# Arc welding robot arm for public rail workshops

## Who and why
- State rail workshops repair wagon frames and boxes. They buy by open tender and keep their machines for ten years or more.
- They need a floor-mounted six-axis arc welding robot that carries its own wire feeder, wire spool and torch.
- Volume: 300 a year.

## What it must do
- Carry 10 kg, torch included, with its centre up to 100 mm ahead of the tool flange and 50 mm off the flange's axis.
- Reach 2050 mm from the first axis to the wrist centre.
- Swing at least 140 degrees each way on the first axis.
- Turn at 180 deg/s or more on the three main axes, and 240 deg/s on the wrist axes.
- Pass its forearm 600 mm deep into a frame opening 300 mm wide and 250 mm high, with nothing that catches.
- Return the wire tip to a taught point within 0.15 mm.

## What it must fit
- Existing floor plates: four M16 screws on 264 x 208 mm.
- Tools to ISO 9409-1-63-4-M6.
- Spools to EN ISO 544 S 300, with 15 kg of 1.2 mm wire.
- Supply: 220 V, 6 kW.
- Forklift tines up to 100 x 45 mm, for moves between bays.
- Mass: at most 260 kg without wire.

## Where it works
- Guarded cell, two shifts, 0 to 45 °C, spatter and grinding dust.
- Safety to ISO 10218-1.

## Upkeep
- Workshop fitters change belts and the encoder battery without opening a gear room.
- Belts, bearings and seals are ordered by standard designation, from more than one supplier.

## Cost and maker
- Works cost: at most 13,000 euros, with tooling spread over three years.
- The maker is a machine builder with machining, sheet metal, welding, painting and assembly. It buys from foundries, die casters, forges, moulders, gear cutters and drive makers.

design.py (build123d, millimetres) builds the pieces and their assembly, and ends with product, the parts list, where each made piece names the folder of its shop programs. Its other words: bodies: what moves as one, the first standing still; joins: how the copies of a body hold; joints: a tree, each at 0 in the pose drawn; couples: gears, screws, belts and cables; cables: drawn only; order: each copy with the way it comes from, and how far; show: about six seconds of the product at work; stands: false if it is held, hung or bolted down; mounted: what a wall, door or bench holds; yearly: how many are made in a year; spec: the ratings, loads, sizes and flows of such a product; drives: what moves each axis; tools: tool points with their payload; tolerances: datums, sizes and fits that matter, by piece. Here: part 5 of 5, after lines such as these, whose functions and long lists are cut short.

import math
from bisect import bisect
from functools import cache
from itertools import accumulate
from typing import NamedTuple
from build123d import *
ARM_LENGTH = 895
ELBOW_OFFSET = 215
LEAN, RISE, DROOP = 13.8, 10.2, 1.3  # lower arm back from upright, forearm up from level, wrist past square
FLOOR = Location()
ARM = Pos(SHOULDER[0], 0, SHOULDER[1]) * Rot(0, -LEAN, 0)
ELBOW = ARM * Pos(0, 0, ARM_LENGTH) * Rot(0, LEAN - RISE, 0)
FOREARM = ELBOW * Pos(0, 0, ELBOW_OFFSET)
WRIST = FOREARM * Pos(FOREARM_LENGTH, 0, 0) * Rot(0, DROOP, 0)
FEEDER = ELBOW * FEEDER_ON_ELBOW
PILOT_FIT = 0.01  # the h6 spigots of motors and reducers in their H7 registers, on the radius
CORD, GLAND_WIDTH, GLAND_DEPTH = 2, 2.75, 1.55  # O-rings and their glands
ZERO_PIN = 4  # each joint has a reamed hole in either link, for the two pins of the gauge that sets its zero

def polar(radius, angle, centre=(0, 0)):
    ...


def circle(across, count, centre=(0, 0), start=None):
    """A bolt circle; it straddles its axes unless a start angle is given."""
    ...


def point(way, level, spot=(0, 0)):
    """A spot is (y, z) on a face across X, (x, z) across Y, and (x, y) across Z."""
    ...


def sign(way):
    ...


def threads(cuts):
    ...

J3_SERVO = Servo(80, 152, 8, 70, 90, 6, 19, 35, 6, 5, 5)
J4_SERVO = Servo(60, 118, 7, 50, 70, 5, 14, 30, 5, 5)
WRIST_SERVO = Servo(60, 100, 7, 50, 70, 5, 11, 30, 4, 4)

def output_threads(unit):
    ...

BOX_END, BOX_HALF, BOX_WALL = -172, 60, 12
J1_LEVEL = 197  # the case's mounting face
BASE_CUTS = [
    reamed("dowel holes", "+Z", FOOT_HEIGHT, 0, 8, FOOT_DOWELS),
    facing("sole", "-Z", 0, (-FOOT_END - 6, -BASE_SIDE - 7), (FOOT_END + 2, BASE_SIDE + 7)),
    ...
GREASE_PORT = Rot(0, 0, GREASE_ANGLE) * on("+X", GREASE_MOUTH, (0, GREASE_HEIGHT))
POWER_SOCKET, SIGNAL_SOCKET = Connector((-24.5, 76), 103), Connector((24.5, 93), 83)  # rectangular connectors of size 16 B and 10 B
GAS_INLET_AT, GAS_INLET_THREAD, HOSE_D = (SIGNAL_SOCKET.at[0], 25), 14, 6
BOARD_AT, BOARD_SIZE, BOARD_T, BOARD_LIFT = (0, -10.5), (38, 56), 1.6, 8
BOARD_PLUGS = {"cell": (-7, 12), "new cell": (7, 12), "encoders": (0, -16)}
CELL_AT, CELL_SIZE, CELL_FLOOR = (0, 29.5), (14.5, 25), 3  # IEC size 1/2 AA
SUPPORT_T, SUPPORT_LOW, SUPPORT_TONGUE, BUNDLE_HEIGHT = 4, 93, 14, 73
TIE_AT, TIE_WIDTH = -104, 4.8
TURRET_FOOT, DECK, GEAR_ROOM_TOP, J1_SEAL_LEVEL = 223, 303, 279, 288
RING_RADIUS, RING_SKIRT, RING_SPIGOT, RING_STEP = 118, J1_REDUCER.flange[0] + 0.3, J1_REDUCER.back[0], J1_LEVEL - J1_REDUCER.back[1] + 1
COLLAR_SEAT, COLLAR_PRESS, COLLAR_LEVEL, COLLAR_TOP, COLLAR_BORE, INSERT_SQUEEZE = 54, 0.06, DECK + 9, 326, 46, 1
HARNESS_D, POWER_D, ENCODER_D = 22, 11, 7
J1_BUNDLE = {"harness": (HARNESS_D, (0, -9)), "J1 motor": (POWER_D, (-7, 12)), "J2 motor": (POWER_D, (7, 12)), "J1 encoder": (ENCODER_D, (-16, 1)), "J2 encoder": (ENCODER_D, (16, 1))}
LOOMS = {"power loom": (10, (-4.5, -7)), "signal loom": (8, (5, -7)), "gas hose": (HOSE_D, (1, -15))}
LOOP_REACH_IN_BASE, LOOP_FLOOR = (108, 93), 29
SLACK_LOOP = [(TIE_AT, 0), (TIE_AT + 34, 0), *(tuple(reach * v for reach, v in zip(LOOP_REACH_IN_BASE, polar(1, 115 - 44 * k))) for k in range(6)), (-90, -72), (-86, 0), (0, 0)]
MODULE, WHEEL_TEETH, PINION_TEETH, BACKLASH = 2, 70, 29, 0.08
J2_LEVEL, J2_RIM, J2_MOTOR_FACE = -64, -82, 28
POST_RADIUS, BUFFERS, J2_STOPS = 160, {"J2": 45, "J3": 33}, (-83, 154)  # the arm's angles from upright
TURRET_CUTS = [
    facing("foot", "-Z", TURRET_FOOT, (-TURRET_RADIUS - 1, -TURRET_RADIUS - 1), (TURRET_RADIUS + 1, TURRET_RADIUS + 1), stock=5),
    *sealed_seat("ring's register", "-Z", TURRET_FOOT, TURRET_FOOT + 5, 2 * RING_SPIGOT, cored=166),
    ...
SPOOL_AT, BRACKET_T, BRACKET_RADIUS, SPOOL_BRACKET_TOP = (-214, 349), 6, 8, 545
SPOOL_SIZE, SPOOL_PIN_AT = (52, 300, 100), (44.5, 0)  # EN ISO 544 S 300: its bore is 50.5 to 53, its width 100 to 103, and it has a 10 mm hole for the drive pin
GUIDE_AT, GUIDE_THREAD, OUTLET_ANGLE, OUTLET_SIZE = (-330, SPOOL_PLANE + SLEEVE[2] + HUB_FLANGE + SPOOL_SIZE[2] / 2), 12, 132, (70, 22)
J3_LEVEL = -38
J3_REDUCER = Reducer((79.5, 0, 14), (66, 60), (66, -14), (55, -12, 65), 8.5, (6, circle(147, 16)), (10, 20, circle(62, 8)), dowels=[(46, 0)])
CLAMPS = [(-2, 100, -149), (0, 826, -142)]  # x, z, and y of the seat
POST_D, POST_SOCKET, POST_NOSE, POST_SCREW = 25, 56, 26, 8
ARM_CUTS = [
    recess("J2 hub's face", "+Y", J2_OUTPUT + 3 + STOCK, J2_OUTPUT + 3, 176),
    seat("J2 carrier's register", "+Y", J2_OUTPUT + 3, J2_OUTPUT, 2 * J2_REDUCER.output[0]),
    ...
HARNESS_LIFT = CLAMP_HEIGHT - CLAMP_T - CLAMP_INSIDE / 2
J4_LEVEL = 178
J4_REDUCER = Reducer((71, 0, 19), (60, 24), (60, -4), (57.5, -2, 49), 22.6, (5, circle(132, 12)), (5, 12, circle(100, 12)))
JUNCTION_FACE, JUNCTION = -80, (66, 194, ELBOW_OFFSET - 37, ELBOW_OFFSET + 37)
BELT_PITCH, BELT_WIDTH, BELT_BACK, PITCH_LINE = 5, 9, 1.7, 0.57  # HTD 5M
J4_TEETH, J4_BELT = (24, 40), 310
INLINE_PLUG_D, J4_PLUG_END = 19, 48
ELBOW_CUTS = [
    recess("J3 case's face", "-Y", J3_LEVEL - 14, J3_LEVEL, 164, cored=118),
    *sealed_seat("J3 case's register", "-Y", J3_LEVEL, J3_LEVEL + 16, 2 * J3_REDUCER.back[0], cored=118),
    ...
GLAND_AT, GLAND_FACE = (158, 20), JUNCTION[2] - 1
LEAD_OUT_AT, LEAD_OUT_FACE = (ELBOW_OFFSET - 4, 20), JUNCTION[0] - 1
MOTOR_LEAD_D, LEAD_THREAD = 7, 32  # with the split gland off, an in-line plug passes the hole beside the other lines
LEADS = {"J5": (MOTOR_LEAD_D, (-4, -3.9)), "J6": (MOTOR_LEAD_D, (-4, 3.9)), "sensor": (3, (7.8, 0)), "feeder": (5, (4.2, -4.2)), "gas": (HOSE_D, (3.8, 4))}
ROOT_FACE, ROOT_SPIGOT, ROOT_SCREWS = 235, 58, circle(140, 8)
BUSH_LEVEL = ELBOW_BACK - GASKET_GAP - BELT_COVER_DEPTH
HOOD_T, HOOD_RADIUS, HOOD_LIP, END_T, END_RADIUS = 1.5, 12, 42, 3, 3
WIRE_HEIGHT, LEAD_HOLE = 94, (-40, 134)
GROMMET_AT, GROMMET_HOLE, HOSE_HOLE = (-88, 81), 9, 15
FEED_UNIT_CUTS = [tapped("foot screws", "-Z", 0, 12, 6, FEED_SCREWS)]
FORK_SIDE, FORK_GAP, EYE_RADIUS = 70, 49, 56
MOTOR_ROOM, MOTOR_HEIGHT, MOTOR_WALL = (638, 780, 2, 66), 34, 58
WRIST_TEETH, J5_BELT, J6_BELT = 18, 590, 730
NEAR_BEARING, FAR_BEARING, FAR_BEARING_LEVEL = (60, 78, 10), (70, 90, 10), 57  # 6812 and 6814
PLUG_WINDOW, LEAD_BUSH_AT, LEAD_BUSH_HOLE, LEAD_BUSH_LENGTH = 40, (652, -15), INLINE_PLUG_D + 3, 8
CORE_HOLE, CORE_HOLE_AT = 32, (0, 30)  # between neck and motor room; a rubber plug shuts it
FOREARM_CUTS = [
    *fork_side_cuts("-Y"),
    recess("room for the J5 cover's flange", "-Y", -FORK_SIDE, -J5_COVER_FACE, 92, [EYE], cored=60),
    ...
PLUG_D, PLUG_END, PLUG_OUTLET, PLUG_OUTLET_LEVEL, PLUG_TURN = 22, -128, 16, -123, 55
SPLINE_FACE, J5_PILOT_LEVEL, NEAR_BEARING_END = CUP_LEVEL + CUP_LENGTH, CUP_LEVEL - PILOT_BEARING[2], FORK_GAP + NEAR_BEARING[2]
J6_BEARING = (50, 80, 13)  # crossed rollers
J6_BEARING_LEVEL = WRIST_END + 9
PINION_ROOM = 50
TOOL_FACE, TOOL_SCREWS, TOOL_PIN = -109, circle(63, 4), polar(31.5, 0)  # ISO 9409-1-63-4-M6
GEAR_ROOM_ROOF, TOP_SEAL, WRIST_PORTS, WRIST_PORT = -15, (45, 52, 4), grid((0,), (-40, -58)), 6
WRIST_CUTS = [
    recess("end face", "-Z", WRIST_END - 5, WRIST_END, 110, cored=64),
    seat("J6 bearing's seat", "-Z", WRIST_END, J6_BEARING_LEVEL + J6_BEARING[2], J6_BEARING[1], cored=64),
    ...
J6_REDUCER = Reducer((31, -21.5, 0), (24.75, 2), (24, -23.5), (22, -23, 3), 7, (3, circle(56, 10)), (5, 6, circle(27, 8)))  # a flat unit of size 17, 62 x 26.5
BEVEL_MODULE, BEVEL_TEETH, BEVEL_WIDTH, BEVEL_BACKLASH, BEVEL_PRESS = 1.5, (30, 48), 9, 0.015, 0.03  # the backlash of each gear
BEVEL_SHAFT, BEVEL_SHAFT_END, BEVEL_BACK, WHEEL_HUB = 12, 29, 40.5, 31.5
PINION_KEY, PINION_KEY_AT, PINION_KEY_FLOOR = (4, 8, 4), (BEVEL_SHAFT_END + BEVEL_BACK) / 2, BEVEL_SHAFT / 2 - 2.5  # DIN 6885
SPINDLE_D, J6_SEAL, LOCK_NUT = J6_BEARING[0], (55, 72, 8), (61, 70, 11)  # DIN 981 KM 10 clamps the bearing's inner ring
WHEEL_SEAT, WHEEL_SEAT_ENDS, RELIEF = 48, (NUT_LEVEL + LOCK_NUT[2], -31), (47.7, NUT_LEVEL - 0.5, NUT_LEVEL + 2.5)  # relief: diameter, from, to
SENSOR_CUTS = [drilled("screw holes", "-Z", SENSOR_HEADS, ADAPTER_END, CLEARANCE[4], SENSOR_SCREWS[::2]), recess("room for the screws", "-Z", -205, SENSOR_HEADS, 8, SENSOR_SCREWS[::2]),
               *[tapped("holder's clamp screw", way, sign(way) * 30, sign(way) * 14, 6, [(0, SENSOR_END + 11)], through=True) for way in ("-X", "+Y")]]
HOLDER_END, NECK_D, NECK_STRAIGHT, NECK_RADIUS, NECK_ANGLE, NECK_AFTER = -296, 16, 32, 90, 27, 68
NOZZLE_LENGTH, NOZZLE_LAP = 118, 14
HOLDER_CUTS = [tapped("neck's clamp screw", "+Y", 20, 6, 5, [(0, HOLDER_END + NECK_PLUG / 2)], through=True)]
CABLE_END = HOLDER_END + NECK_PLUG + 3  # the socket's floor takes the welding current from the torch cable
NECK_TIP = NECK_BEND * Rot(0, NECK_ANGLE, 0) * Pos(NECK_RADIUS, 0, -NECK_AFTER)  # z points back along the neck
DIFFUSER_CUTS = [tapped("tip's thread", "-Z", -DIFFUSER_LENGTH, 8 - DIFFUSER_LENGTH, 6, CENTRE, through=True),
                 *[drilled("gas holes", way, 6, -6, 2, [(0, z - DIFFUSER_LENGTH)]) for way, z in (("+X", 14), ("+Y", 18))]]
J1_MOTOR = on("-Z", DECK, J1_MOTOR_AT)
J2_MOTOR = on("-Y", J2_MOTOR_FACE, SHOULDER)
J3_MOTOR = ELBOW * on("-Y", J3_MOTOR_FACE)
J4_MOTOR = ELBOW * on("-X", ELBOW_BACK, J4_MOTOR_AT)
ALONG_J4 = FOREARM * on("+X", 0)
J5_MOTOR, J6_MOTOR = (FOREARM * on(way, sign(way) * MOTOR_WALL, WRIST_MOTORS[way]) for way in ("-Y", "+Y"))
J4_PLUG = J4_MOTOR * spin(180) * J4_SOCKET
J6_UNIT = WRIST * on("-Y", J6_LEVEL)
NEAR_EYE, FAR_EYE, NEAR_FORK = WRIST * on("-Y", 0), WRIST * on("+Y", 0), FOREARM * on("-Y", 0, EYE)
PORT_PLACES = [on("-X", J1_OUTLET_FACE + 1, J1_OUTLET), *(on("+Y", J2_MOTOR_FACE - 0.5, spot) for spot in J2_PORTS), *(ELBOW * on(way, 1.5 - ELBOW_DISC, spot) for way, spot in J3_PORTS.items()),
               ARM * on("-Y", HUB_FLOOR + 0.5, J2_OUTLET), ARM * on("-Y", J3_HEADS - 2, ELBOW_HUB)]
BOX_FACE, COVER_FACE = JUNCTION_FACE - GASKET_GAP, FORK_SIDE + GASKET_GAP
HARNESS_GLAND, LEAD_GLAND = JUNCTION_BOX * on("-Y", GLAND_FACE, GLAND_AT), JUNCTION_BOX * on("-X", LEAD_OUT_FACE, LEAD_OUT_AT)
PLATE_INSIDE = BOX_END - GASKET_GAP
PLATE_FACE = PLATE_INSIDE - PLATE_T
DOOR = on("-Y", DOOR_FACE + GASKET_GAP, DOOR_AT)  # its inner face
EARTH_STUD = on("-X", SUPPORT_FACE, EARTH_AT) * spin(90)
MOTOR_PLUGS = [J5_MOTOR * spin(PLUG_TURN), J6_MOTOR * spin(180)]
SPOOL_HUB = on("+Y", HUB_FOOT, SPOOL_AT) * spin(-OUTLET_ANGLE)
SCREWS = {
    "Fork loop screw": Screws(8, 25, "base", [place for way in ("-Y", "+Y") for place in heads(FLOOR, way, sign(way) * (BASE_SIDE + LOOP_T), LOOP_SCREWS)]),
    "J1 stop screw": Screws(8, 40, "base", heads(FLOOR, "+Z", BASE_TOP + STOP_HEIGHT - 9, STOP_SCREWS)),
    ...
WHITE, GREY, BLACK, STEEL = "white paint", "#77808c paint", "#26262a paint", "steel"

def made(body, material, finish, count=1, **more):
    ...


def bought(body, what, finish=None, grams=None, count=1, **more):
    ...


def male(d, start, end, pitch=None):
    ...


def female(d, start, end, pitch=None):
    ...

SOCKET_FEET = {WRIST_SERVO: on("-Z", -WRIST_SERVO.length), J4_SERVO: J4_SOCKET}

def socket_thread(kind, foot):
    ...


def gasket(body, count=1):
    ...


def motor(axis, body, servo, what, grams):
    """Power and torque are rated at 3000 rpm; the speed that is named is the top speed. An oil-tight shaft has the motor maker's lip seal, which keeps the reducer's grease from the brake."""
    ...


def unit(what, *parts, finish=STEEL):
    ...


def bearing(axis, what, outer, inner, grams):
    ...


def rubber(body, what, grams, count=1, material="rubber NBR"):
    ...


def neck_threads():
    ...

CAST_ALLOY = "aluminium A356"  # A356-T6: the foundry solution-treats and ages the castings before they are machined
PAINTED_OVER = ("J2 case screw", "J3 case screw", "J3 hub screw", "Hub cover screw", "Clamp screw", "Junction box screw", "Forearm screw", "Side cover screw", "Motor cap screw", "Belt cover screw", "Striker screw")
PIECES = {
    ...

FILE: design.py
    "Stop post": made("lower arm", "alloy steel 42CrMo4", "zinc steel", 2),
    **{f"{axis} buffer": bought("lower arm", f"polyurethane buffer sleeve {POST_D}x{d}x{POST_NOSE + 2}, 95 Shore A", "#d8d8dc plastic", material="TPU") for axis, d in BUFFERS.items()},
    **unit("cycloidal reducer RV size 42N, 126:1, 412 N m, with angular-contact main bearings", ("J3 reducer carrier", "lower arm", 3700, output_threads(J3_REDUCER)),
           ("J3 reducer case", "elbow", 2600, None), ("J3 input gear", "J3 rotor", 160, None), finish=WHITE),
    "Elbow housing": made("elbow", CAST_ALLOY, WHITE),
    "J3 case O-ring": bought("elbow", "ORING 132x2"),
    "J3 motor O-ring": bought("elbow", "ORING 70x2"),
    **motor("J3", "elbow", J3_SERVO, "80 frame 1 kW 3.18 N m 5000 rpm, 24 V brake 3.8 N m, oil-tight shaft", 3300),
    "Motor cap": made("elbow", CAST_ALLOY, WHITE),
    "Cap gasket": gasket("elbow"),
    "Junction box": made("elbow", CAST_ALLOY, WHITE),
    "Junction gasket": gasket("elbow"),
    "Harness gland": bought("elbow", "cable gland M32x1.5", "white plastic", 22, material="PA6", threads=[male(32, 0, -6)]),
    "Lead gland": bought("elbow", "split cable gland M32x1.5 with a split five-hole sealing insert", "white plastic", 22, material="PA6", threads=[male(LEAD_THREAD, 0, -6)]),
    **unit("hollow strain wave reducer size 32, 50:1, with crossed roller output bearing", ("J4 reducer case", "elbow", 1150, None),
           ("J4 reducer output", "forearm", 1600, output_threads(J4_REDUCER)), ("J4 wave generator", "J4 input", 390, None)),
    "J4 shaft": made("J4 input", "steel C45", "blackened steel"),
    **bearing("J4", "ball bearing 6809-2RS C3 45x58x7", "elbow", "J4 input", 40),
    "J4 motor plate": made("elbow", "mild steel S235", "zinc steel"),
    **motor("J4", "elbow", J4_SERVO, "60 frame 400 W 1.27 N m 6500 rpm, 24 V brake 1.5 N m", 1600),
    "J4 motor plug": bought("elbow", "keyed straight hybrid plug M17x1, 4 + 8 poles", "nickel", 36, material="zinc", threads=socket_thread(female, Location())),
    "J4 motor pulley": made("J4 rotor", "aluminium 6061-T6", "aluminium"),
    "J4 pulley": made("J4 input", "aluminium 6061-T6", "aluminium"),
    "J4 belt": rubber("elbow", f"toothed belt HTD {J4_BELT}-5M-{BELT_WIDTH}", 12, material="rubber CR"),
    "Belt cover": made("elbow", CAST_ALLOY, WHITE),
    "Belt gasket": gasket("elbow"),
    "Tube bush": made("elbow", "acetal (POM)", "white plastic"),
    "Feeder bracket": made("elbow", "mild steel S235", BLACK),
    "Feeder shelf": made("elbow", "mild steel S235", BLACK),
    "Feeder front": made("elbow", "steel DC01", BLACK),
    "Lead grommet": rubber("elbow", f"rubber grommet for a {GROMMET_HOLE} mm hole in {END_T} mm sheet", 1),
    "Hose grommet": rubber("elbow", f"rubber grommet for a {HOSE_HOLE} mm hole in {END_T} mm sheet", 1),
    "Feeder back": made("elbow", "steel DC01", BLACK),
    "Feeder panel": made("elbow", "steel DC01", BLACK),
    "Feeder hood": made("elbow", "steel DC01", BLACK),
    "Feed unit": bought("elbow", "four-roll wire feed unit with 24 V 80 W gearmotor, encoder, gas valve and insulating foot", "#3a3b40 paint", 2900, material="aluminium", threads=threads(FEED_UNIT_CUTS)),
    "J4 output flange": made("forearm", "aluminium 7075-T6", WHITE),
    "J4 cable tube": made("forearm", "stainless steel 304", "stainless steel"),
    "Forearm": made("forearm", CAST_ALLOY, WHITE),
    "Core plug": rubber("forearm", f"rubber blanking plug for a {CORE_HOLE} mm hole", 10),
    "Zero hole cap": rubber("forearm", f"rubber blanking plug for a {ZERO_PIN} mm hole", 1),
    "Lead bush": rubber("forearm", f"slit rubber cable bush for a {MOTOR_LEAD_D} mm cable in a {LEAD_BUSH_HOLE} mm hole", 1, 2),
    "Side gasket": gasket("forearm", 2),
    "Near side cover": made("forearm", CAST_ALLOY, WHITE),
    "Far side cover": made("forearm", CAST_ALLOY, WHITE),
    "Wrist motor plate": made("forearm", "mild steel S235", "zinc steel", 2),
    **motor("J5", "forearm", WRIST_SERVO, "60 frame 200 W 0.64 N m 6500 rpm, 24 V brake 1.5 N m", 1150),
    **motor("J6", "forearm", WRIST_SERVO, "60 frame 200 W 0.64 N m 6500 rpm, 24 V brake 0.8 N m", 1100),
    "Motor plug": bought("forearm", "keyed right-angle hybrid plug M17x1, 4 + 8 poles", "nickel", 38, 2, material="zinc", threads=socket_thread(female, SOCKET_FEET[WRIST_SERVO])),
    "Wrist motor pulley": made(("J5 rotor", "J6 rotor"), "aluminium 6061-T6", "aluminium", 2),
    "Wrist pulley": made(("J5 input", "J6 input"), "aluminium 6061-T6", "aluminium", 2),
    "Input key": bought(("J5 input", "J6 input"), "parallel key DIN 6885 A 4x4x12", STEEL, count=2, material="steel"),
    "J5 belt": rubber("forearm", f"toothed belt HTD {J5_BELT}-5M-{BELT_WIDTH}", 22, material="rubber CR"),
    "J6 belt": rubber("forearm", f"toothed belt HTD {J6_BELT}-5M-{BELT_WIDTH}", 27, material="rubber CR"),
    **unit("cup-type strain wave gear set size 20, 80:1, 34 N m, with a keyed input shaft", ("J5 circular spline", "forearm", 100, None), ("J5 flexspline", "wrist", 35, None), ("J5 wave generator", "J5 input", 135, None)),
    "J5 input cover": made("forearm", "aluminium 6061-T6", "aluminium"),
    "J5 cover O-ring": bought("forearm", f"ORING {NEAR_BEARING[1] - 2 * CORD}x{CORD}"),
    **bearing("J5 near", "ball bearing 6812-2RS C3 60x78x10", "forearm", "wrist", 105),
    **bearing("J5", "ball bearing 6814-2RS C3 70x90x10", "forearm", "wrist", 135),
    **bearing("J5 input", "ball bearing 6801-2RS C3 12x21x5", "forearm", "J5 input", 7),
    **bearing("J5 pilot", "ball bearing 685-2Z C3 5x11x5", "wrist", "J5 input", 2),
    "Wrist body": made("wrist", CAST_ALLOY, WHITE),
    "Near trunnion": made("wrist", "steel C45", "blackened steel"),
    "Trunnion": made("wrist", "steel C45", "blackened steel"),
    "Trunnion O-ring": bought("wrist", f"ORING {PINION_ROOM}x{CORD}"),
    "Pinion seal": rubber("wrist", "radial shaft seal G 40x47x4", 4),
    **unit("flat strain wave reducer size 17, 50:1, 11 N m, with crossed roller output bearing and keyed input shaft", ("J6 reducer case", "wrist", 235, None),
           ("J6 reducer output", "J6 pinion", 140, output_threads(J6_REDUCER)), ("J6 wave generator", "J6 input", 100, None)),
    "J6 input cover": made("wrist", "aluminium 6061-T6", "aluminium"),
    "J6 cover O-ring": bought("wrist", f"ORING {2 * (J6_REDUCER.back[0] - CORD)}x{CORD}"),
    **bearing("J6 input", "ball bearing 6801-2RS C3 12x21x5", "wrist", "J6 input", 7),
    **bearing("J6 pilot", "ball bearing 685-2Z C3 5x11x5", "J6 pinion", "J6 input", 2),
    "Pinion shaft": made("J6 pinion", "alloy steel 42CrMo4", "blackened steel"),
    "Pinion key": bought("J6 pinion", "parallel key DIN 6885 A 4x4x8", STEEL, material="steel"),
    # The bevel pair is no stock part: a gear maker cuts, hardens and laps it to this drawing
    "Bevel pinion": bought("J6 pinion", "hardened bevel gear, module 1.5, 30 teeth", STEEL, material="case-hardening steel 16MnCr5"),
    "Bevel wheel": bought("tool", "hardened bevel gear, module 1.5, 48 teeth", STEEL, material="case-hardening steel 16MnCr5"),
    "Pinion shim": bought("J6 pinion", "shim ring DIN 988 12x18x0.5", STEEL, material="steel"),
    "Wheel shim": bought("tool", "shim ring DIN 988 48x60x0.5", STEEL, material="steel"),
    "Wheel key": bought("tool", "parallel key DIN 6885 A 6x4x16", STEEL, material="steel"),
    "Lock nut": bought("tool", "lock nut DIN 981 KM 10, M50x1.5", STEEL, material="steel", threads=[female(SPINDLE_D, 0, LOCK_NUT[2])]),
    "J6 top seal": rubber("wrist", "radial shaft seal G 45x52x4", 4),
    "Wrist port plug": bought("wrist", "taper grease plug M6x1", "zinc steel", count=2, material="steel", threads=[male(WRIST_PORT, 0, -6)]),
    **bearing("J6", "crossed roller bearing RB 5013, 50x80x13", "wrist", "tool", 270),
    "Bearing cap": made("wrist", "aluminium 6061-T6", "aluminium"),
    "Bearing cap O-ring": bought("wrist", f"ORING {J6_BEARING[1] - 2 * CORD}x{CORD}"),
    "J6 lip seal": rubber("wrist", "radial shaft seal DIN 3760 A 55x72x8", 18),
    "Tool flange": made("tool", "alloy steel 42CrMo4", "nickel"),
    "Tool pin": bought("tool", "ISO2338 6x16"),
    "Torch adapter": made("tool", "phenolic laminate", "black plastic"),
    "Adapter washer": bought("tool", "ISO7089 M6", count=4),
    "Shock sensor": bought("tool", "torch shock sensor with normally closed 24 V switch and rubber boot", "#1c1c1e paint", 950, material="aluminium", threads=threads(SENSOR_CUTS)),
    "Neck holder": bought("tool", "torch neck holder: keyed brass socket in an insulating sleeve", "#1c1c1e plastic", 260, material="brass", threads=threads(HOLDER_CUTS)),
    "Torch neck": bought("tool", "keyed plug-in MIG torch neck 350 A, air cooled", "#1c1c1e paint", 210, material="copper", threads=neck_threads()),
    "Gas diffuser": bought("tool", "MIG tip holder with gas diffuser M10", "brass", 48, material="brass", threads=[male(10, 0, 7), *threads(DIFFUSER_CUTS)]),
    "Contact tip": bought("tool", "contact tip M6 for 1.2 mm wire", "copper", 12, material="copper", threads=[male(6, 0, 7)]),
    "Gas nozzle": bought("tool", "push-on MIG gas nozzle with insulating liner", "#1c1c1e paint", 85, material="copper"),
    **{name: bought(row.body, f"{row.standard} M{row.size}x{row.length}", WHITE if name in PAINTED_OVER else "zinc steel" if row.body == "base" else None, count=len(row.places))
       for name, row in SCREWS.items()},
}


def copies(*names):
    return [copy for name in names for copy in ([name] if name not in PIECES else [f"{name}-{k + 1}" for k in range(PIECES[name][1])])]


def members(wanted):
    return [copy for name, (body, count, entry) in PIECES.items() for k, copy in enumerate(copies(name)) if (body if isinstance(body, str) else body[k]) == wanted]


def place_of(frame, spot=(0, 0, 0)):
    return [round(v, 4) for v in (frame * Pos(*spot)).position]


def way_of(frame, way="+Z"):
    direction = Vector(point(way, sign(way)) if isinstance(way, str) else way).normalized()
    return [round(v, 6) for v in (frame * Pos(direction)).position - frame.position]


def hinge(name, parent, child, frame, way, **more):
    return {"name": name, "type": "hinge", "on": parent, "moves": child, "at": place_of(frame), "axis": way_of(frame, way), **more}


SAG = round(LEAN - RISE, 1)  # of the forearm, from square to the lower arm
# The ranges are the controller's, for work inside a guarded cell. Padded stops lie 2 to 10 degrees past both ends of J1, J2 and J3, and bear the drives' peak torque. A crash at speed bends the striker or a post, which is changed.
JOINTS = [
    hinge("J1", "base", "turret", Pos(0, 0, J1_LEVEL), "+Z", range=[-165, 165]),
    hinge("J2", "turret", "lower arm", ARM * Pos(0, J2_LEVEL, 0), "+Y", range=[LEAN - 80, LEAN + 145]),
    hinge("J3", "lower arm", "elbow", ELBOW * Pos(0, J3_LEVEL, 0), "+Y", range=[-145 - SAG, 75 - SAG]),
    hinge("J4", "elbow", "forearm", FOREARM * Pos(J4_LEVEL, 0, 0), "+X", range=[-190, 190]),
    hinge("J5", "forearm", "wrist", WRIST, "+Y", range=[-220 - DROOP, 40 - DROOP]),
    hinge("J6", "wrist", "tool", WRIST * Pos(0, 0, J6_BEARING_LEVEL), "+Z", range=[-220, 220]),
    hinge("J1 input", "turret", "J1 input", Pos(0, 0, J1_LEVEL), "+Z"),
    hinge("J1 rotor", "turret", "J1 rotor", J1_MOTOR, "-Z"),
    hinge("J2 rotor", "turret", "J2 rotor", J2_MOTOR, "-Z"),
    hinge("J3 rotor", "elbow", "J3 rotor", J3_MOTOR, "-Z"),
    hinge("J4 input", "elbow", "J4 input", FOREARM * Pos(J4_LEVEL, 0, 0), "+X"),
    hinge("J4 rotor", "elbow", "J4 rotor", J4_MOTOR, "-Z"),
    hinge("J5 input", "forearm", "J5 input", NEAR_EYE * Pos(0, 0, SPLINE_FACE), "-Z"),
    hinge("J5 rotor", "forearm", "J5 rotor", J5_MOTOR, "-Z"),
    hinge("J6 pinion", "wrist", "J6 pinion", J6_UNIT, "-Z"),
    hinge("J6 input", "wrist", "J6 input", J6_UNIT, "-Z"),
    hinge("J6 rotor", "forearm", "J6 rotor", J6_MOTOR, "+Z"),
    hinge("spool", "turret", "spool", SPOOL_HUB, "+Z", holds_by=copies("Spool spindle", "Spool hub")),
]


def couple(follows, drive, first, second, **how):
    return {"follows": follows, "drive": drive, "between": copies(first, second), **how}


COUPLES = [
    couple("J1 input", "J1", "J1 reducer input", "J1 reducer carrier", ratio=-55, unit=True),
    couple("J1 rotor", "J1 input", "J1 pinion", "Centre gear", ratio=-WHEEL_TEETH / PINION_TEETH),
    couple("J2 rotor", "J2", "J2 input gear", "J2 reducer carrier", ratio=121, unit=True),
    couple("J3 rotor", "J3", "J3 input gear", "J3 reducer carrier", ratio=-126, unit=True),
    couple("J4 input", "J4", "J4 wave generator", "J4 reducer output", ratio=-50, unit=True),
    couple("J4 rotor", "J4 input", "J4 motor pulley", "J4 pulley", belt="J4 belt-1"),
    couple("J5 input", "J5", "J5 wave generator", "J5 flexspline", ratio=-80, unit=True),
    couple("J5 rotor", "J5 input", "Wrist motor pulley-1", "Wrist pulley-1", belt="J5 belt-1"),
    couple("J6 pinion", "J6", "Bevel pinion", "Bevel wheel", ratio=BEVEL_TEETH[1] / BEVEL_TEETH[0]),
    couple("J6 input", "J6 pinion", "J6 wave generator", "J6 reducer output", ratio=-50, unit=True),
    couple("J6 rotor", "J6 input", "Wrist motor pulley-2", "Wrist pulley-2", belt="J6 belt-1"),  # it also turns one for one with J5, as its belt passes that joint
]

# Rated and peak torque at the joint: the lesser of motor x ratio x efficiency and the reducer's own rating. J1's driver holds it below both, to what the striker bears without bending, and J2's to what its stops bear with the arm's weight.
DRIVES = [{"joint": axis, "by": copies(f"{axis} motor stator", f"{axis} motor rotor"), "rated": rated, "peak": peak, "speed": speed, "brake": True, **({"with": "J5"} if axis == "J6" else {})}
          for axis, rated, peak, speed in (("J1", 490, 1225, 203), ("J2", 980, 2700, 203), ("J3", 340, 1020, 214), ("J4", 76, 216, 392), ("J5", 34, 74, 276), ("J6", 17, 36, 456))]

# The outer rings of the ball bearings slide into their seats, find their own place, and are bedded there in retaining compound.
JOINS = [[*copies(first, second), how] for first, second, how in (
    ("J1 cable tube", "Base", "press"), ("J1 stop pad-1", "J1 stop", "glue"), ("J1 stop pad-2", "J1 stop", "glue"), ("J1 stop dowel-1", "Base", "press"), ("J1 stop dowel-2", "Base", "press"),
    ("Clamp rubber-1", "Harness clamp-1", "glue"), ("Clamp rubber-2", "Harness clamp-2", "glue"), ("Encoder cell", "Cell holder", "snap"), ("Cable tie", "Cable support", "tie"), ("J1 lip seal", "Turret", "press"),
    ("Cable collar", "Turret", "press"), ("Collar insert", "Cable collar", "press"), ("Lead grommet", "Feeder front", "snap"), ("Hose grommet", "Feeder front", "snap"),
    ("Hub dowel-1", "J2 reducer carrier", "press"), ("Hub dowel-2", "J3 reducer carrier", "press"), ("J2 buffer", "Stop post-1", "glue"), ("J3 buffer", "Stop post-2", "glue"),
    ("J4 bearing outer ring", "Elbow housing", "glue"), ("J4 bearing inner ring", "J4 shaft", "press"), ("J4 cable tube", "J4 output flange", "glue"), ("Tube bush", "Belt cover", "press"),
    ("Core plug", "Forearm", "press"), ("Lead bush-1", "Forearm", "press"), ("Lead bush-2", "Forearm", "press"), ("Zero hole cap", "Forearm", "press"),
    *[join for name, housing, shaft in (("J5 near", "Forearm", "Near trunnion"), ("J5", "Forearm", "Trunnion"), ("J5 input", "J5 input cover", "J5 wave generator"), ("J5 pilot", "Near trunnion", "J5 wave generator"),
                                     ("J6 input", "J6 input cover", "J6 wave generator"), ("J6 pilot", "Pinion shaft", "J6 wave generator"))
      for join in ((f"{name} bearing outer ring", housing, "glue"), (f"{name} bearing inner ring", shaft, "press"))],
    ("Pinion seal", "Trunnion", "press"), ("Bevel pinion", "Pinion shaft", "press"), ("Bevel wheel", "Tool flange", "press"), ("J6 bearing inner ring", "Tool flange", "press"), ("J6 lip seal", "Bearing cap", "press"),
    ("J6 top seal", "Wrist body", "press"), ("Tool pin", "Tool flange", "press"), ("Gas nozzle", "Torch neck", "press"))]


def put(names, frame=None, way="+Z", travel=60, **more):
    step = {"put": copies(*([names] if isinstance(names, str) else names)), **more}
    return [{**step, "from": way_of(frame, way), "travel": travel} if frame is not None else step]


def drive(name):
    """Screws that point the same way go in in one step."""
    row, ways = SCREWS[name], {}
    for copy, place in zip(copies(name), row.places):
        ways.setdefault(tuple(way_of(place)), []).append(copy)
    return [{"put": some, "from": list(way), "travel": row.length + (2 if row.standard == "ISO4762" else 8)} for way, some in ways.items()]


def forearm_screws():
    """Each drops into its recess from the side, then goes along the forearm."""
    lift = [(SCREWS["Forearm screw"].length + 1) * v for v in way_of(ALONG_J4)]
    out = lambda u, v: [30 * w for w in way_of(ALONG_J4, (math.copysign(1, u), 0, 0) if abs(u) > abs(v) else (0, math.copysign(1, v), 0))]
    return [{"put": [copy], "path": [lift, out(*spot)]} for copy, spot in zip(copies("Forearm screw"), ROOT_SCREWS)]


def along(frame, *moves):
    """A path of straight moves: (way, length)."""
    return [[round(length * v, 4) for v in way_of(frame, way)] for way, length in moves]


def group(name, steps, frame, way, travel):
    return [{"group": name, "steps": steps}, {"put": ["@" + name], "from": way_of(frame, way), "travel": travel}]


def servo_unit(axis):
    return [f"{axis} motor stator", f"{axis} motor rotor"]


def geared_motor(axis, place, seal):
    """The O-ring and the input gear go on the motor before it is fitted."""
    return put(servo_unit(axis)) + put(seal, place, "+Z", 60) + put(f"{axis} input gear", place, "+Z", 55) + drive(f"{axis} input gear screw")


def reducer_unit(axis, dowel):
    return put([f"{axis} reducer case", f"{axis} reducer carrier"]) + put(f"{axis} case O-ring", FLOOR, "+Y", 40) + put(dowel, FLOOR, "-Y", 15)


def belt_motor(axis, place, plate):
    """Each screw goes into its corner of the motor from the side."""
    name = f"{axis} motor screw"
    ways = [along(place, ("-Z", SCREWS[name].length + 1), ((u, v, 0), 20)) for u, v in circle(2, 4)]
    return put(servo_unit(axis)) + put(plate, place, "+Z", 35) + [{"put": [copy], "path": path} for copy, path in zip(copies(name), ways)]


def wrist_motor(axis, place, plate, wheel):
    return belt_motor(axis, place, plate) + put(wheel, place, "+Z", 25) + drive(f"{axis} motor pulley set screw")


def rings(name):
    return [f"{name} bearing outer ring", f"{name} bearing inner ring"]


def port_plugs(*numbers):
    return [step for k in numbers for step in put(f"Port plug-{k}", PORT_PLACES[k - 1], "+Z", 22)]


J1_DRIVE = (put(["J1 reducer carrier", "J1 reducer case", "J1 reducer input"]) + put("J1 case O-ring-1", FLOOR, "+Z", 90) + put("J1 ring", FLOOR, "+Z", 110) + put("J1 case O-ring-2", FLOOR, "+Z", 40)
            + put("Centre gear", FLOOR, "+Z", 20) + drive("Centre gear screw") + group("turret", put("Turret") + port_plugs(1, 2, 3) + put("J1 lip seal", FLOOR, "-Z", 130), FLOOR, "+Z", 100) + drive("J1 case screw"))
J4_REDUCER_UNIT = (put(["J4 reducer case", "J4 reducer output", "J4 wave generator"])
                   + group("J4 shaft", put("J4 shaft") + put(rings("J4"), ELBOW, "-X", 30), ELBOW, "-X", 25) + drive("J4 shaft set screw"))
ELBOW_DRIVES = (put("Elbow housing") + port_plugs(4, 5) + group("J3 reducer", reducer_unit("J3", "Hub dowel-2"), ELBOW, "-Y", 70) + drive("J3 case screw")
                + group("J3 motor", geared_motor("J3", J3_MOTOR, "J3 motor O-ring"), ELBOW, "+Y", 140) + drive("J3 motor screw")
                + put("Cap gasket", ELBOW, "+Y", 140) + put("Motor cap", ELBOW, "+Y", 140) + drive("Motor cap screw")
                + group("J4 reducer", J4_REDUCER_UNIT, ELBOW, "+X", 225) + drive("J4 case screw") + put("J4 pulley", ELBOW, "-X", 25) + drive("J4 pulley set screw")
                + group("J4 motor", belt_motor("J4", J4_MOTOR, "J4 motor plate"), ELBOW, "-X", 150)
                + put("J4 belt", ELBOW, "-X", 25) + put("J4 motor pulley", ELBOW, "-X", 25) + drive("J4 motor pulley set screw") + drive("J4 plate screw") + put("J4 motor plug", J4_PLUG, "+Z", 110)
                + group("J4 flange", put("J4 output flange") + put("J4 cable tube", ELBOW, "-X", 25), ELBOW, "+X", 235) + drive("J4 output screw"))
SPINDLE_UNIT = (put("Tool flange") + group("bearing cap", put("Bearing cap") + put("J6 lip seal", WRIST, "-Z", 10) + put("Bearing cap O-ring", WRIST, "+Z", 8), WRIST, "+Z", 95) + put(rings("J6"), WRIST, "+Z", 75)
                + put("Lock nut", WRIST, "+Z", 62) + put("Wheel shim", WRIST, "+Z", 50) + put("Wheel key", WRIST, "+X", 15) + put("Bevel wheel", WRIST, "+Z", 50) + put("Tool pin", WRIST, "-Z", 12))
WRIST_UNIT = put("Wrist body") + put("J6 top seal", WRIST, "-Z", 75) + put("Wrist port plug", WRIST, "-X", 12) + group("spindle", SPINDLE_UNIT, WRIST, "-Z", 80) + drive("Bearing cap screw")
J5_COVER_UNIT = (put("J5 input cover") + put("J5 cover O-ring", WRIST, "+Y", 6)
                 + group("J5 wave generator", put("J5 wave generator") + put(rings("J5 input"), WRIST, "-Y", 26) + put(rings("J5 pilot"), WRIST, "+Y", 7), WRIST, "+Y", 50)
                 + put("J5 circular spline", WRIST, "+Y", 30) + drive("J5 spline screw"))
# The bevel pinion is pressed on before the wave generator goes in: the anvil reaches the pinion shaft through the reducer's bore, and spares its bearing.
J6_REDUCER_UNIT = put(["J6 reducer case", "J6 reducer output"]) + put("Pinion shaft", WRIST, "-Y", 8) + drive("J6 output screw")
J6_CARTRIDGE = (put("Trunnion") + put("Pinion seal", WRIST, "+Y", 22) + put("Trunnion O-ring", WRIST, "-Y", 8) + group("J6 reducer", J6_REDUCER_UNIT, WRIST, "+Y", 40)
                + put("Pinion shim", WRIST, "-Y", 14) + put("Pinion key", path=along(FAR_EYE, ("+X", 4), ("-Z", 14))) + put("Bevel pinion", WRIST, "-Y", 20)
                + group("J6 wave generator", put("J6 wave generator") + put(rings("J6 input"), WRIST, "+Y", 26) + put(rings("J6 pilot"), WRIST, "-Y", 7), WRIST, "+Y", 40)
                + put("J6 cover O-ring", WRIST, "+Y", 30) + put("J6 input cover", WRIST, "+Y", 30) + drive("J6 case screw"))
FOREARM_UNIT = (put("Forearm") + put("Core plug", path=along(FOREARM, ("+X", 16), ("+Y", 100))) + put("Lead bush-1", WRIST, "-Y", 25) + put("Lead bush-2", WRIST, "+Y", 25) + put("Zero hole cap", FOREARM, "+Z", 8)
                + group("wrist", WRIST_UNIT, WRIST, "+X", 120) + group("near trunnion", put("Near trunnion") + put(rings("J5 near"), WRIST, "-Y", 12), WRIST, "-Y", 30)
                + put("J5 flexspline", WRIST, "-Y", 25) + drive("J5 output screw") + group("J5 cover", J5_COVER_UNIT, WRIST, "-Y", 30) + drive("J5 cover screw")
                + group("J6 cartridge", J6_CARTRIDGE, WRIST, "+Y", 50) + drive("Trunnion screw") + put(rings("J5"), WRIST, "+Y", 50)
                + group("J5 motor", wrist_motor("J5", J5_MOTOR, "Wrist motor plate-1", "Wrist motor pulley-1"), WRIST, "-Y", 130)
                + group("J6 motor", wrist_motor("J6", J6_MOTOR, "Wrist motor plate-2", "Wrist motor pulley-2"), WRIST, "+Y", 130)
                + put("Input key-1", NEAR_EYE, "+X", 6) + put("Input key-2", FAR_EYE, "+X", 6) + put("J5 belt", WRIST, "-Y", 20) + put("J6 belt", WRIST, "+Y", 20)
                + put("Wrist pulley-1", WRIST, "-Y", 22) + drive("J5 pulley set screw") + put("Wrist pulley-2", WRIST, "+Y", 22) + drive("J6 pulley set screw")
                + drive("Wrist plate screw") + put("Motor plug-1", WRIST, "+Y", 35) + put("Motor plug-2", WRIST, "-Y", 35)
                + put("Side gasket-1", WRIST, "-Y", 40) + put("Side gasket-2", WRIST, "+Y", 40) + put("Near side cover", WRIST, "-Y", 40) + put("Far side cover", WRIST, "+Y", 40) + drive("Side cover screw"))
CONNECTOR_UNIT = (put("Connector plate") + put("Gas inlet", FLOOR, "-X", 25) + put("Gas inlet nut", FLOOR, "+X", 22)
                  + put(["Base socket", "Plug hood"], FLOOR, "-X", 20) + put(["Signal socket", "Signal hood"], FLOOR, "-X", 20) + drive("Socket screw"))
DOOR_UNIT = (put("Battery door") + put("Door gasket", DOOR, "+Z", 5) + put("Board spacer", DOOR, "+Z", 8) + put("Battery board", DOOR, "+Z", 15) + drive("Board screw")
             + put("Cell holder", DOOR, "+Z", 15) + drive("Cell holder screw") + put("Encoder cell", DOOR, "+Z", 30))
FEEDER_UNIT = (put("Feeder bracket") + put("Feeder shelf", FEEDER, "+Z", 35) + drive("Shelf screw") + put(["Feeder front", "Feeder back"], FEEDER, "+Z", 20) + drive("Feeder end screw")
               + put(["Lead grommet", "Hose grommet"], FEEDER, "+X", 8)
               + put("Feed unit", FEEDER, "+Z", 245) + drive("Feed unit screw") + put("Feeder panel", FEEDER, "+Y", 20) + drive("Feeder panel screw") + put("Feeder hood", FEEDER, "+Z", 225) + drive("Feeder hood screw"))
SPOOL_UNIT = (put("Spool bracket") + put("Wire guide", FLOOR, "-Z", 10) + put("Spool cover-1", FLOOR, "+Y", 100) + put([f"Cover sleeve-{k}" for k in (1, 2, 3, 4)], FLOOR, "+Y", 10)
              + put(["Spool spindle", "Spool hub"], FLOOR, "+Y", 100) + drive("Spool hub screw"))
ARM_UNIT = (put("Lower arm") + port_plugs(6, 7) + put(["J2 hub O-ring", "J3 hub O-ring"], FLOOR, "+Y", 10) + put("Stop post", FLOOR, "+Y", 65) + drive("Stop post screw")
            + put(["J2 buffer", "J3 buffer"], FLOOR, "+Y", 35))
TIP_FRAME = WRIST * NECK_TIP
# Screws and the J6 lock nut are set with medium-strength thread lock, except the earth screw, which has its spring washer, and the spool lid's. The grease rooms are filled through their ports last.
# Each belt goes on slack. Its motor is then drawn back in the slots with 90 N, and only now are the plate's screws driven.
# The leads slide in the J1 tube until the connector plate is on. Then they are tied and looped through the open sole, the floor plate goes on, and the collar's insert is pressed in round them.
ORDER = (put("Base") + put("J1 cable tube", FLOOR, "-Z", 330) + put("Grease plug ring", GREASE_PORT, "+Z", 12) + put("Grease plug", GREASE_PORT, "+Z", 12) + put("J1 hub O-ring", FLOOR, "+Z", 200)
         + put("J1 stop dowel", FLOOR, "+Z", 15) + group("J1 drive", J1_DRIVE, FLOOR, "+Z", 200) + drive("J1 carrier screw")
         + group("J1 stop", put("J1 stop") + put("J1 stop pad-1", FLOOR, "-Y", 40) + put("J1 stop pad-2", FLOOR, "+Y", 40), FLOOR, "+Z", 40) + drive("J1 stop screw")
         + put("Cable collar", path=along(FLOOR, ("+Z", 14), ("-Y", 100)))
         + group("J1 motor", put(servo_unit("J1")) + put("Motor O-ring-1", FLOOR, "-Z", 60) + put("J1 pinion", FLOOR, "-Z", 52) + put("End washer", FLOOR, "-Z", 10) + drive("J1 pinion screw"), FLOOR, "+Z", 80)
         + drive("J1 motor screw") + put("J1 striker", path=along(FLOOR, ("-Z", 62), ("+X", 60))) + drive("Striker screw") + put("Vernier plate", FLOOR, "+X", 20) + drive("Vernier screw")
         + group("J2 reducer", reducer_unit("J2", "Hub dowel-1"), FLOOR, "-Y", 120) + drive("J2 case screw")
         + group("J2 motor", geared_motor("J2", J2_MOTOR, "Motor O-ring-2"), FLOOR, "+Y", 140) + drive("J2 motor screw")
         + group("lower arm", ARM_UNIT, FLOOR, "-Y", 110) + put("J2 hub washer", FLOOR, "-Y", 15) + drive("J2 hub screw") + put("Hub cover", FLOOR, "-Y", 90) + drive("Hub cover screw")
         + group("elbow", ELBOW_DRIVES, FLOOR, "+Y", 120) + put("J3 hub washer", FLOOR, "-Y", 15) + drive("J3 hub screw")
         + group("forearm", FOREARM_UNIT, FOREARM, "+X", 30) + forearm_screws()
         + put("Belt gasket", ELBOW, "-X", 45) + group("belt cover", put("Belt cover") + put("Tube bush", ELBOW, "-X", 15), ELBOW, "-X", 45) + drive("Belt cover screw")
         + put("Clamp rubber", FLOOR, "-Y", 80) + put("Harness clamp", FLOOR, "-Y", 80) + drive("Clamp screw") + put("Junction gasket", FLOOR, "-Y", 10)
         + group("junction box", put("Junction box") + put("Harness gland", HARNESS_GLAND, "+Z", 10) + put("Lead gland", LEAD_GLAND, "+Z", 10), FLOOR, "-Y", 30) + drive("Junction box screw")
         + put("Cable support", FLOOR, "-X", 120) + drive("Cable support screw")
         + put("Earth lug", FLOOR, "-X", 50) + put("Earth washer", FLOOR, "-X", 50) + put("Earth spring washer", FLOOR, "-X", 50) + drive("Earth screw")
         + put("Plate gasket", FLOOR, "-X", 10) + group("connector plate", CONNECTOR_UNIT, FLOOR, "-X", 50) + drive("Connector plate screw")
         + put("Cable tie", in_place="tied") + put("Floor plate", FLOOR, "-Z", 10) + drive("Floor plate screw") + put("Collar insert", path=along(FLOOR, ("+Z", 14), ("-Y", 100)))
         + group("battery door", DOOR_UNIT, FLOOR, "+Y", 65) + drive("Battery door screw")
         + group("feeder", FEEDER_UNIT, FLOOR, "+Y", 200) + drive("Feeder bracket screw")
         + group("spool holder", SPOOL_UNIT, FLOOR, "+Y", 40) + drive("Spool bracket screw") + put("Wire spool", FLOOR, "+Y", 125) + put("Spool nut", FLOOR, "+Y", 16)
         + put("Spool cover-2", FLOOR, "+Y", 70) + put("Cover sleeve-5", FLOOR, "+Y", 10) + put("Lid washer", FLOOR, "+Y", 10) + drive("Spool lid screw")
         + put("Torch adapter", WRIST, "-Z", 20) + put("Adapter washer", WRIST, "-Z", 20) + drive("Torch adapter screw") + put("Shock sensor", WRIST, "-Z", 20) + drive("Shock sensor screw")
         + put("Neck holder", WRIST, "-Z", 25) + drive("Holder set screw") + put("Torch neck", WRIST, "-Z", 35) + drive("Neck set screw")
         + put("Gas diffuser", TIP_FRAME, "-Z", 12) + put("Contact tip", TIP_FRAME, "-Z", 12) + put("Gas nozzle", TIP_FRAME, "-Z", 125)
         + put(["Fork loop right-1", "Fork loop left-2"], FLOOR, "-Y", 30) + put(["Fork loop right-2", "Fork loop left-1"], FLOOR, "+Y", 30) + drive("Fork loop screw"))

def cable(d, *runs, finish="#d0d0d6 plastic"):
    """runs: (body, frame, corner, corner, ...). Each corner is rounded as widely as its neighbours allow."""
    corners = [(body, (frame * Pos(*spot)).position) for body, frame, *spots in runs for spot in spots]
    legs = [b - a for (_, a), (_, b) in zip(corners, corners[1:])]
    turns = [0, *(math.tan(math.radians(a.get_angle(b)) / 2) for a, b in zip(legs, legs[1:])), 0]
    radii = [leg.length / max(a + b, 1e-6) for leg, a, b in zip(legs, turns, turns[1:])]
    stations = [(*corners[0], legs[0])]
    for k, (body, corner) in enumerate(corners[1:-1]):
        reach = min(radii[k], radii[k + 1], 12 * d) * turns[k + 1]
        stations += [(body, corner - legs[k].normalized() * reach, legs[k]), (body, corner + legs[k + 1].normalized() * reach, legs[k + 1])]
    stations.append((*corners[-1], legs[-1]))
    apart = [here for before, here in zip([None, *stations], stations) if before is None or (here[1] - before[1]).length > 1]
    return {"d": d, "finish": finish, "through": [[body, [round(v, 2) for v in place], [round(v, 4) for v in way.normalized()]] for body, place, way in apart]}


def through_clamp(k):
    x, z, y = CLAMPS[k]
    return [(x, y - HARNESS_LIFT, z + step) for step in (-45, 45)]


def round_the_base(x, y):
    """The corners of the slack loop for the lead that rises at (x, y) in the J1 tube. On its way the bundle sinks to the floor and makes half a turn about itself."""
    middle, corners = [Vector(*spot) for spot in SLACK_LOOP], []
    for k, (before, here, after) in enumerate(zip(middle, middle[1:], middle[2:])):
        ahead, share = (here - before).normalized() + (after - here).normalized(), min(max((k - 1) / 6, 0), 1)
        side, up, _ = Vector(y, -x).rotate(Axis.Z, 180 * (1 - share))
        spot = here + Vector(-ahead.Y, ahead.X) * (2 * side / ahead.length ** 2)
        corners.append((spot.X, spot.Y, BUNDLE_HEIGHT + (LOOP_FLOOR - BUNDLE_HEIGHT) * share + up))
    return [*corners, (x, y, LOOP_FLOOR - x)]


def from_socket(connector, dy, dz, spot):
    """From a socket's insert to the cable tie."""
    (y, z), tied = connector, (-spot[1], BUNDLE_HEIGHT + spot[0])
    return [(PLATE_FACE + 14, y + dy, z + dz), (PLATE_FACE + 27, y + dy, z + dz), (TIE_AT - 14, *tied)]


def up_j1(name, socket, dy, dz, *onward):
    """From a socket through the tie and the slack loop, up the J1 tube, straight through the collar, and on."""
    x, y = spot = J1_BUNDLE[name][1]
    return [("base", FLOOR, *from_socket(socket.at, dy, dz, spot), *round_the_base(x, y)), ("turret", FLOOR, (x, y, COLLAR_TOP - 4), *onward)]


def loom(name, start, finish="black rubber"):
    """One of the harness's loose lines, from its start in the base into the sleeve."""
    d, spot = LOOMS[name]
    return cable(d, ("base", FLOOR, *start, *round_the_base(*spot)), ("turret", FLOOR, (*spot, COLLAR_LEVEL + 2)), finish=finish)


def board_plug(name, depth, pin=0):
    return (BOARD_AT[0] + BOARD_PLUGS[name][0] + pin, BOARD_AT[1] + BOARD_PLUGS[name][1], depth)


HARNESS_END = (GLAND_AT[0], BOX_FACE - GLAND_AT[1], JUNCTION[2] + 8)
LEAD_OUT = (BOX_FACE - LEAD_OUT_AT[1], LEAD_OUT_AT[0])
J4_BUNDLE = {"J5": (4.5, 8), "J6": (-4.5, 8), "sensor": (-11, 0), "torch": (0, -5)}  # y and z in the J4 tube


def from_harness(name, turn, rise=0):
    """From the harness's end across the junction box, out through the lead gland, and on to a turn."""
    (x, y, z), (dy, dz) = HARNESS_END, LEADS[name][1]
    out_y, out_z = LEAD_OUT[0] + dy, LEAD_OUT[1] + dz
    return [(x + dz, y + dy, z - 6), (x + dz, y + dy, out_z), (LEAD_OUT_FACE - 27, out_y, out_z), (turn, out_y, out_z + rise)]


def down_the_forearm(name, turn):
    """From the harness's end out through the lead gland, round to the J4 tube and through it."""
    y, z = J4_BUNDLE[name]
    return [("elbow", ELBOW, *from_harness(name, turn, 4), (turn, y, ELBOW_OFFSET + z), (BUSH_LEVEL - 1, y, ELBOW_OFFSET + z)), ("forearm", FOREARM, (ROOT_FACE + 40, y, z))]


def to_motor_plug(s, *corners):
    """Through the bush on one side of the fork, and on under that side's cover."""
    x, z = LEAD_BUSH_AT
    return ("forearm", FOREARM, (540, s * 18, z), *[(x, s * y, z) for y in (18, FORK_GAP, FORK_GAP + LEAD_BUSH_LENGTH, 89)], *[(u, s * y, v) for u, y, v in corners])


def at_plug(k, *distances):
    return ("forearm", MOTOR_PLUGS[k], *[(-PLUG_OUTLET - out, 0, PLUG_OUTLET_LEVEL) for out in distances])


def into_the_wrist(y, end):
    return [("forearm", FOREARM, (540, y, -14), (MOTOR_ROOM[1] + 20, y, -14), (890, y, 40)), ("wrist", WRIST, (0, y, 40)), ("tool", WRIST, (0, y, end))]


def wire_run():
    """From the full spool's winding to the guide."""
    (x, y), top, r = GUIDE_AT, SPOOL_BRACKET_TOP - BRACKET_T, SPOOL_SIZE[1] / 2 - 9
    u, v = x - SPOOL_AT[0], top - 20 - SPOOL_AT[1]
    start = polar(r, math.degrees(math.atan2(v, u) + math.acos(r / math.hypot(u, v))), SPOOL_AT)
    return ("turret", FLOOR, (start[0], y, start[1]), (x, y, top - 20), (x, y, top))


# The controller cabinet, with its mains breaker and the fuses of each supply, is left out; its drivers and supplies reach the robot through the two sockets in the base.
#   Base socket, 34 contacts: J1 and J2 each on a module of 3 x 40 A, whose four small contacts take its brake and the feed motor or the gas valve; J3 to J6 and their brakes on the 8 and the 12 poles.
#   Signal socket, 37 of 51 contacts: 24 for the six encoders, 4 for the feeder's, 2 for the shock sensor and 7 for the screens.
#   Motor power, 3 x 220 V from six servo drivers: J1 9 A (27 A peak) and J2 13 A (39 A peak) on 4 x 2.5 mm2 in cables of their own; J3 5 A (15 A peak) on 4 x 0.75 mm2;
#     J4 2.8 A (8.4 A peak), J5 and J6 1.6 A (4.8 A peak) on 4 x 0.5 mm2. Each has its earth core, and the base has a 6 mm2 earth lead and screw of its own.
#   Brakes, 24 V 4 A from the cabinet's brake relays: one pair in each motor's cable. The stop button, on cabinet and pendant, drops the drivers' contactor and these relays.
#   Encoders: three pairs in one screen, for 5 V 1 A and RS-485 from each driver and for the 3.6 V 0.3 mA back-up; in cables of their own to J1 and J2, and in the motor's cable to the others.
#     The back-up comes from the cell by way of the battery board to two crimp splices behind the signal socket, where the six back-up pairs begin.
#   Cores have 600 V ETFE insulation: 0.75 mm2 is 1.6 across, 0.5 mm2 1.4, the brakes' 0.25 mm2 1.1 and the encoders' 0.14 mm2 0.85. The J4 to J6 leads are 7 across, and J3's 8.
#   In the harness the cores of J3 to J6, feeder and sensor form a power loom and a screened signal loom, which lie beside the gas hose in its 22 mm sleeve.
#   Wire feed motor, 24 V 4 A from the welding source's feed driver, its encoder, and the 24 V 0.3 A gas valve: the feeder lead. Gas comes up a hose in the harness.
#   Shock sensor, normally closed, on a 24 V 10 mA safety input: the sensor lead. Welding current, gas and wire go from the feed unit down the torch cable.
#   The welding source's leads and the wire's liner from guide to feeder are fitted on site, and are not drawn
#   The leads part at in-line plugs in the junction box, so that the harness and the J4 belt can be changed; these plugs, 19 across, are not drawn
CABLES = [
    cable(HARNESS_D, ("turret", FLOOR, (0, -9, COLLAR_LEVEL + 2), (0, -9, 468), (56, -208, 288)),
          ("lower arm", ARM, (-30, -224, -20), (-2, through_clamp(0)[0][1], 40), (-2, through_clamp(0)[0][1], 88), through_clamp(0)[1], (-24, -180, 420), (-6, -163, 735), through_clamp(1)[0], (0, through_clamp(1)[0][1], ARM_LENGTH + 28)),
          ("elbow", ELBOW, (140, -172, 12), (*HARNESS_END[:2], 100), HARNESS_END), finish="black rubber"),
    loom("power loom", from_socket(POWER_SOCKET.at, 10, -5, LOOMS["power loom"][1])),
    loom("signal loom", from_socket(SIGNAL_SOCKET.at, 2, -13, LOOMS["signal loom"][1])),
    loom("gas hose", [(PLATE_INSIDE + 4, *GAS_INLET_AT), (BOX_END + 38, *GAS_INLET_AT), (BOX_END + 42, 15, BUNDLE_HEIGHT + 1)], "blue plastic"),
    cable(POWER_D, *up_j1("J1 motor", POWER_SOCKET, -3, -14, (-7, 12, 378), (84, 40, 368), (86, 170, 380), (50, 256, 440), (0, 256, 459.5), (0, 214, 459.5)), finish="black rubber"),
    cable(POWER_D, *up_j1("J2 motor", POWER_SOCKET, -3, 8, (7, 12, 358), (97, 46, 350), (104, 120, 368), (140, 170, 378), (140, 202, 378)), finish="black rubber"),
    cable(ENCODER_D, *up_j1("J1 encoder", SIGNAL_SOCKET, -10, -26, (-16, 1, 353), (-54, 36, 344), (-80, 70, 345), (-80, 170, 440), (-30, 222, 487), (12, 222, 487), (12, 188, 487)), finish="black rubber"),
    cable(ENCODER_D, *up_j1("J2 encoder", SIGNAL_SOCKET, -10, -5, (16, 1, 352), (100, 44, 335), (102, 130, 352), (104, 200, 399), (104, 254, 399), (143.5, 254, 399)), finish="black rubber"),
    cable(8, ("elbow", ELBOW, (HARNESS_END[0] - 6, HARNESS_END[1] + 3, HARNESS_END[2] - 6), (HARNESS_END[0] - 8, HARNESS_END[1] + 3, 212), (116, -52, 206), (104, -40, 160), (102, -40, 101), (82, 24, 88),
              (32, 24, 58), (12, 24, 46), (6, 80, 47), (0, 116, 47), (0, 140, 44))),  # J3 motor
    cable(MOTOR_LEAD_D, ("elbow", ELBOW, (HARNESS_END[0] + 7, HARNESS_END[1], HARNESS_END[2] - 6), (HARNESS_END[0] + 18, HARNESS_END[1] - 9, 230)), ("elbow", J4_PLUG, (0, 0, J4_PLUG_END + 44), (0, 0, J4_PLUG_END))),  # J4 motor
    cable(MOTOR_LEAD_D, *down_the_forearm("J5", -35), to_motor_plug(1, (709, 68, -7)), at_plug(0, 24, 0)),  # J5 motor
    cable(MOTOR_LEAD_D, *down_the_forearm("J6", -27), to_motor_plug(-1, (724, 70, -6), (722, 70, MOTOR_HEIGHT + 1)), at_plug(1, 0)),  # J6 motor
    cable(LEADS["sensor"][0], *down_the_forearm("sensor", -18), *into_the_wrist(J4_BUNDLE["sensor"][0], -169)),  # shock sensor
    cable(LEADS["feeder"][0], ("elbow", ELBOW, *from_harness("feeder", 20)), ("elbow", FEEDER, (22, *GROMMET_AT), (3, *GROMMET_AT), (-30, *GROMMET_AT), (-63, GROMMET_AT[0], WIRE_HEIGHT - 21))),  # feed motor
    cable(HOSE_D, ("elbow", ELBOW, *from_harness("gas", 14)), ("elbow", FEEDER, (22, *LEAD_HOLE), (2, *LEAD_HOLE), (-5, *LEAD_HOLE), (-24, *LEAD_HOLE), (-24, -8, WIRE_HEIGHT + 9))),  # gas
    cable(16, ("elbow", FEEDER, (-14, 0, WIRE_HEIGHT), (0, 0, WIRE_HEIGHT)), ("elbow", FOREARM, (-24, *J4_BUNDLE["torch"])), ("forearm", FOREARM, (ROOT_FACE + 40, *J4_BUNDLE["torch"])), *into_the_wrist(0, CABLE_END)),  # torch cable
    cable(1.2, wire_run(), finish="copper"),  # welding wire
    cable(5, ("base", EARTH_STUD, (17, 0, 3.1), (24, 0, 3.1)), ("base", FLOOR, (-136, -42, 74), (-140, -38, 41), (PLATE_FACE + 14, -30, 41)), finish="#b5c420 plastic"),  # earth, with slack to draw the plate
    *[cable(1.2, ("base", DOOR, (CELL_AT[0] + du, CELL_AT[1] - 3, CELL_FLOOR + CELL_SIZE[1]), (CELL_AT[0] + du, CELL_AT[1] - 3, 34), board_plug("cell", 34, du), board_plug("cell", 14, du)),
            finish=colour) for du, colour in ((-1.25, "red plastic"), (1.25, "black plastic"))],  # the cell's leads
    cable(3, ("base", DOOR, board_plug("encoders", 14), board_plug("encoders", 38)), ("base", FLOOR, (-146, 36, 108), (PLATE_FACE + 14, 32, 108)), finish="red plastic"),  # back-up supply, with slack to draw the door
]


def registers(cuts, *names, position=0.06):
    """Bores that are held to H7. position: the diameter of the zone for their axes, which keeps an input gear within 0.03 of its reducer's."""
    return {"general": "ISO 2768-mK", "features": [{"at": list(point(cut.way, (cut.top + cut.floor) / 2, cut.spots[0])), "d": cut.size, "size": "H7", "position": position} for cut in cuts if cut.name in names]}


TOLERANCES = {
    "Base": registers(BASE_CUTS, "carrier's register"),
    "Turret": registers(TURRET_CUTS, "ring's register", "J1 motor's register", "J2 case's register", "J2 motor's register"),
    "Lower arm": registers(ARM_CUTS, "J2 carrier's register", "J3 carrier's register", position=0.12),  # the controller is calibrated for the arm's length
    "Elbow housing": registers(ELBOW_CUTS, "J3 case's register", "J3 motor's register", "J4 case's register", "J4 bearing's seat"),
    "Forearm": registers(FOREARM_CUTS, "near bearing's seat", "far bearing's seat", position=0.03),
    "Wrist body": registers(WRIST_CUTS, "J6 bearing's seat", "near trunnion's register", "far trunnion's register", position=0.03),
    "J1 ring": {"features": [{"at": [0, 0, TURRET_FOOT + 2], "d": 2 * (RING_SPIGOT - PILOT_FIT), "size": "h6"}, {"at": [0, 0, (J1_LEVEL + RING_STEP) / 2], "d": 2 * RING_SPIGOT, "size": "H7"}]},
    "Tool flange": {"features": [{"at": [0, 0, sum(WHEEL_SEAT_ENDS) / 2], "d": WHEEL_SEAT + BEVEL_PRESS, "size": "js7"}]},
    "Pinion shaft": {"features": [{"at": [0, 0, PINION_KEY_AT], "d": BEVEL_SHAFT, "size": "js7"}]},
    "together": [["J1 stop", "Base"]],
}

product = {
    "name": "Six-axis arc welding robot arm",
    "yearly": 300,
    "pieces": {name: entry if "bought" in entry else {"folder": name.lower().replace(" ", "_"), **entry} for name, (body, count, entry) in PIECES.items()},
    "bodies": {body: members(body) for body in ["base", *(joint["moves"] for joint in JOINTS)]},
    "joins": JOINS,
    "joints": JOINTS,
    "couples": COUPLES,
    "drives": DRIVES,
    "tools": [{"on": "Tool flange-1", "at": place_of(WRIST, (0, 0, TOOL_FACE)), "payload_kg": 10}],
    "cables": CABLES,
    "tolerances": TOLERANCES,
    "order": ORDER,
    "stands": False,
    "mounted": ["Base-1"],
    "show": [
        {"move": {"J1": -35, "J2": 42, "J3": 8, "J4": 20, "J5": -58, "J6": -80}, "seconds": 1.4},
        {"move": {"J1": 0, "J2": 31, "J3": 22, "J4": 0, "J5": -60, "J6": -20}, "seconds": 1.1, "steady": True},
        {"move": {"J1": 35, "J2": 42, "J3": 8, "J4": -20, "J5": -58, "J6": 40}, "seconds": 1.1, "steady": True},
        {"move": {"J1": 70, "J2": 10, "J3": -15, "J4": -95, "J5": -20, "J6": 160}, "seconds": 1.2},
        {"move": {"J1": 0, "J2": 0, "J3": 0, "J4": 0, "J5": 0, "J6": 0}, "seconds": 1.2},
    ],
    "spec": {"grams": 230000, "volts": 220, "watts": 6000,
             "flows": [{"of": "argon", "bar": 0.2, "in": place_of(WRIST, (0, 0, HOLDER_END + 12)), "out": place_of(TIP_FRAME, (5, 0, NOZZLE_LAP - NOZZLE_LENGTH + 4)), "bore": 2}]},
}
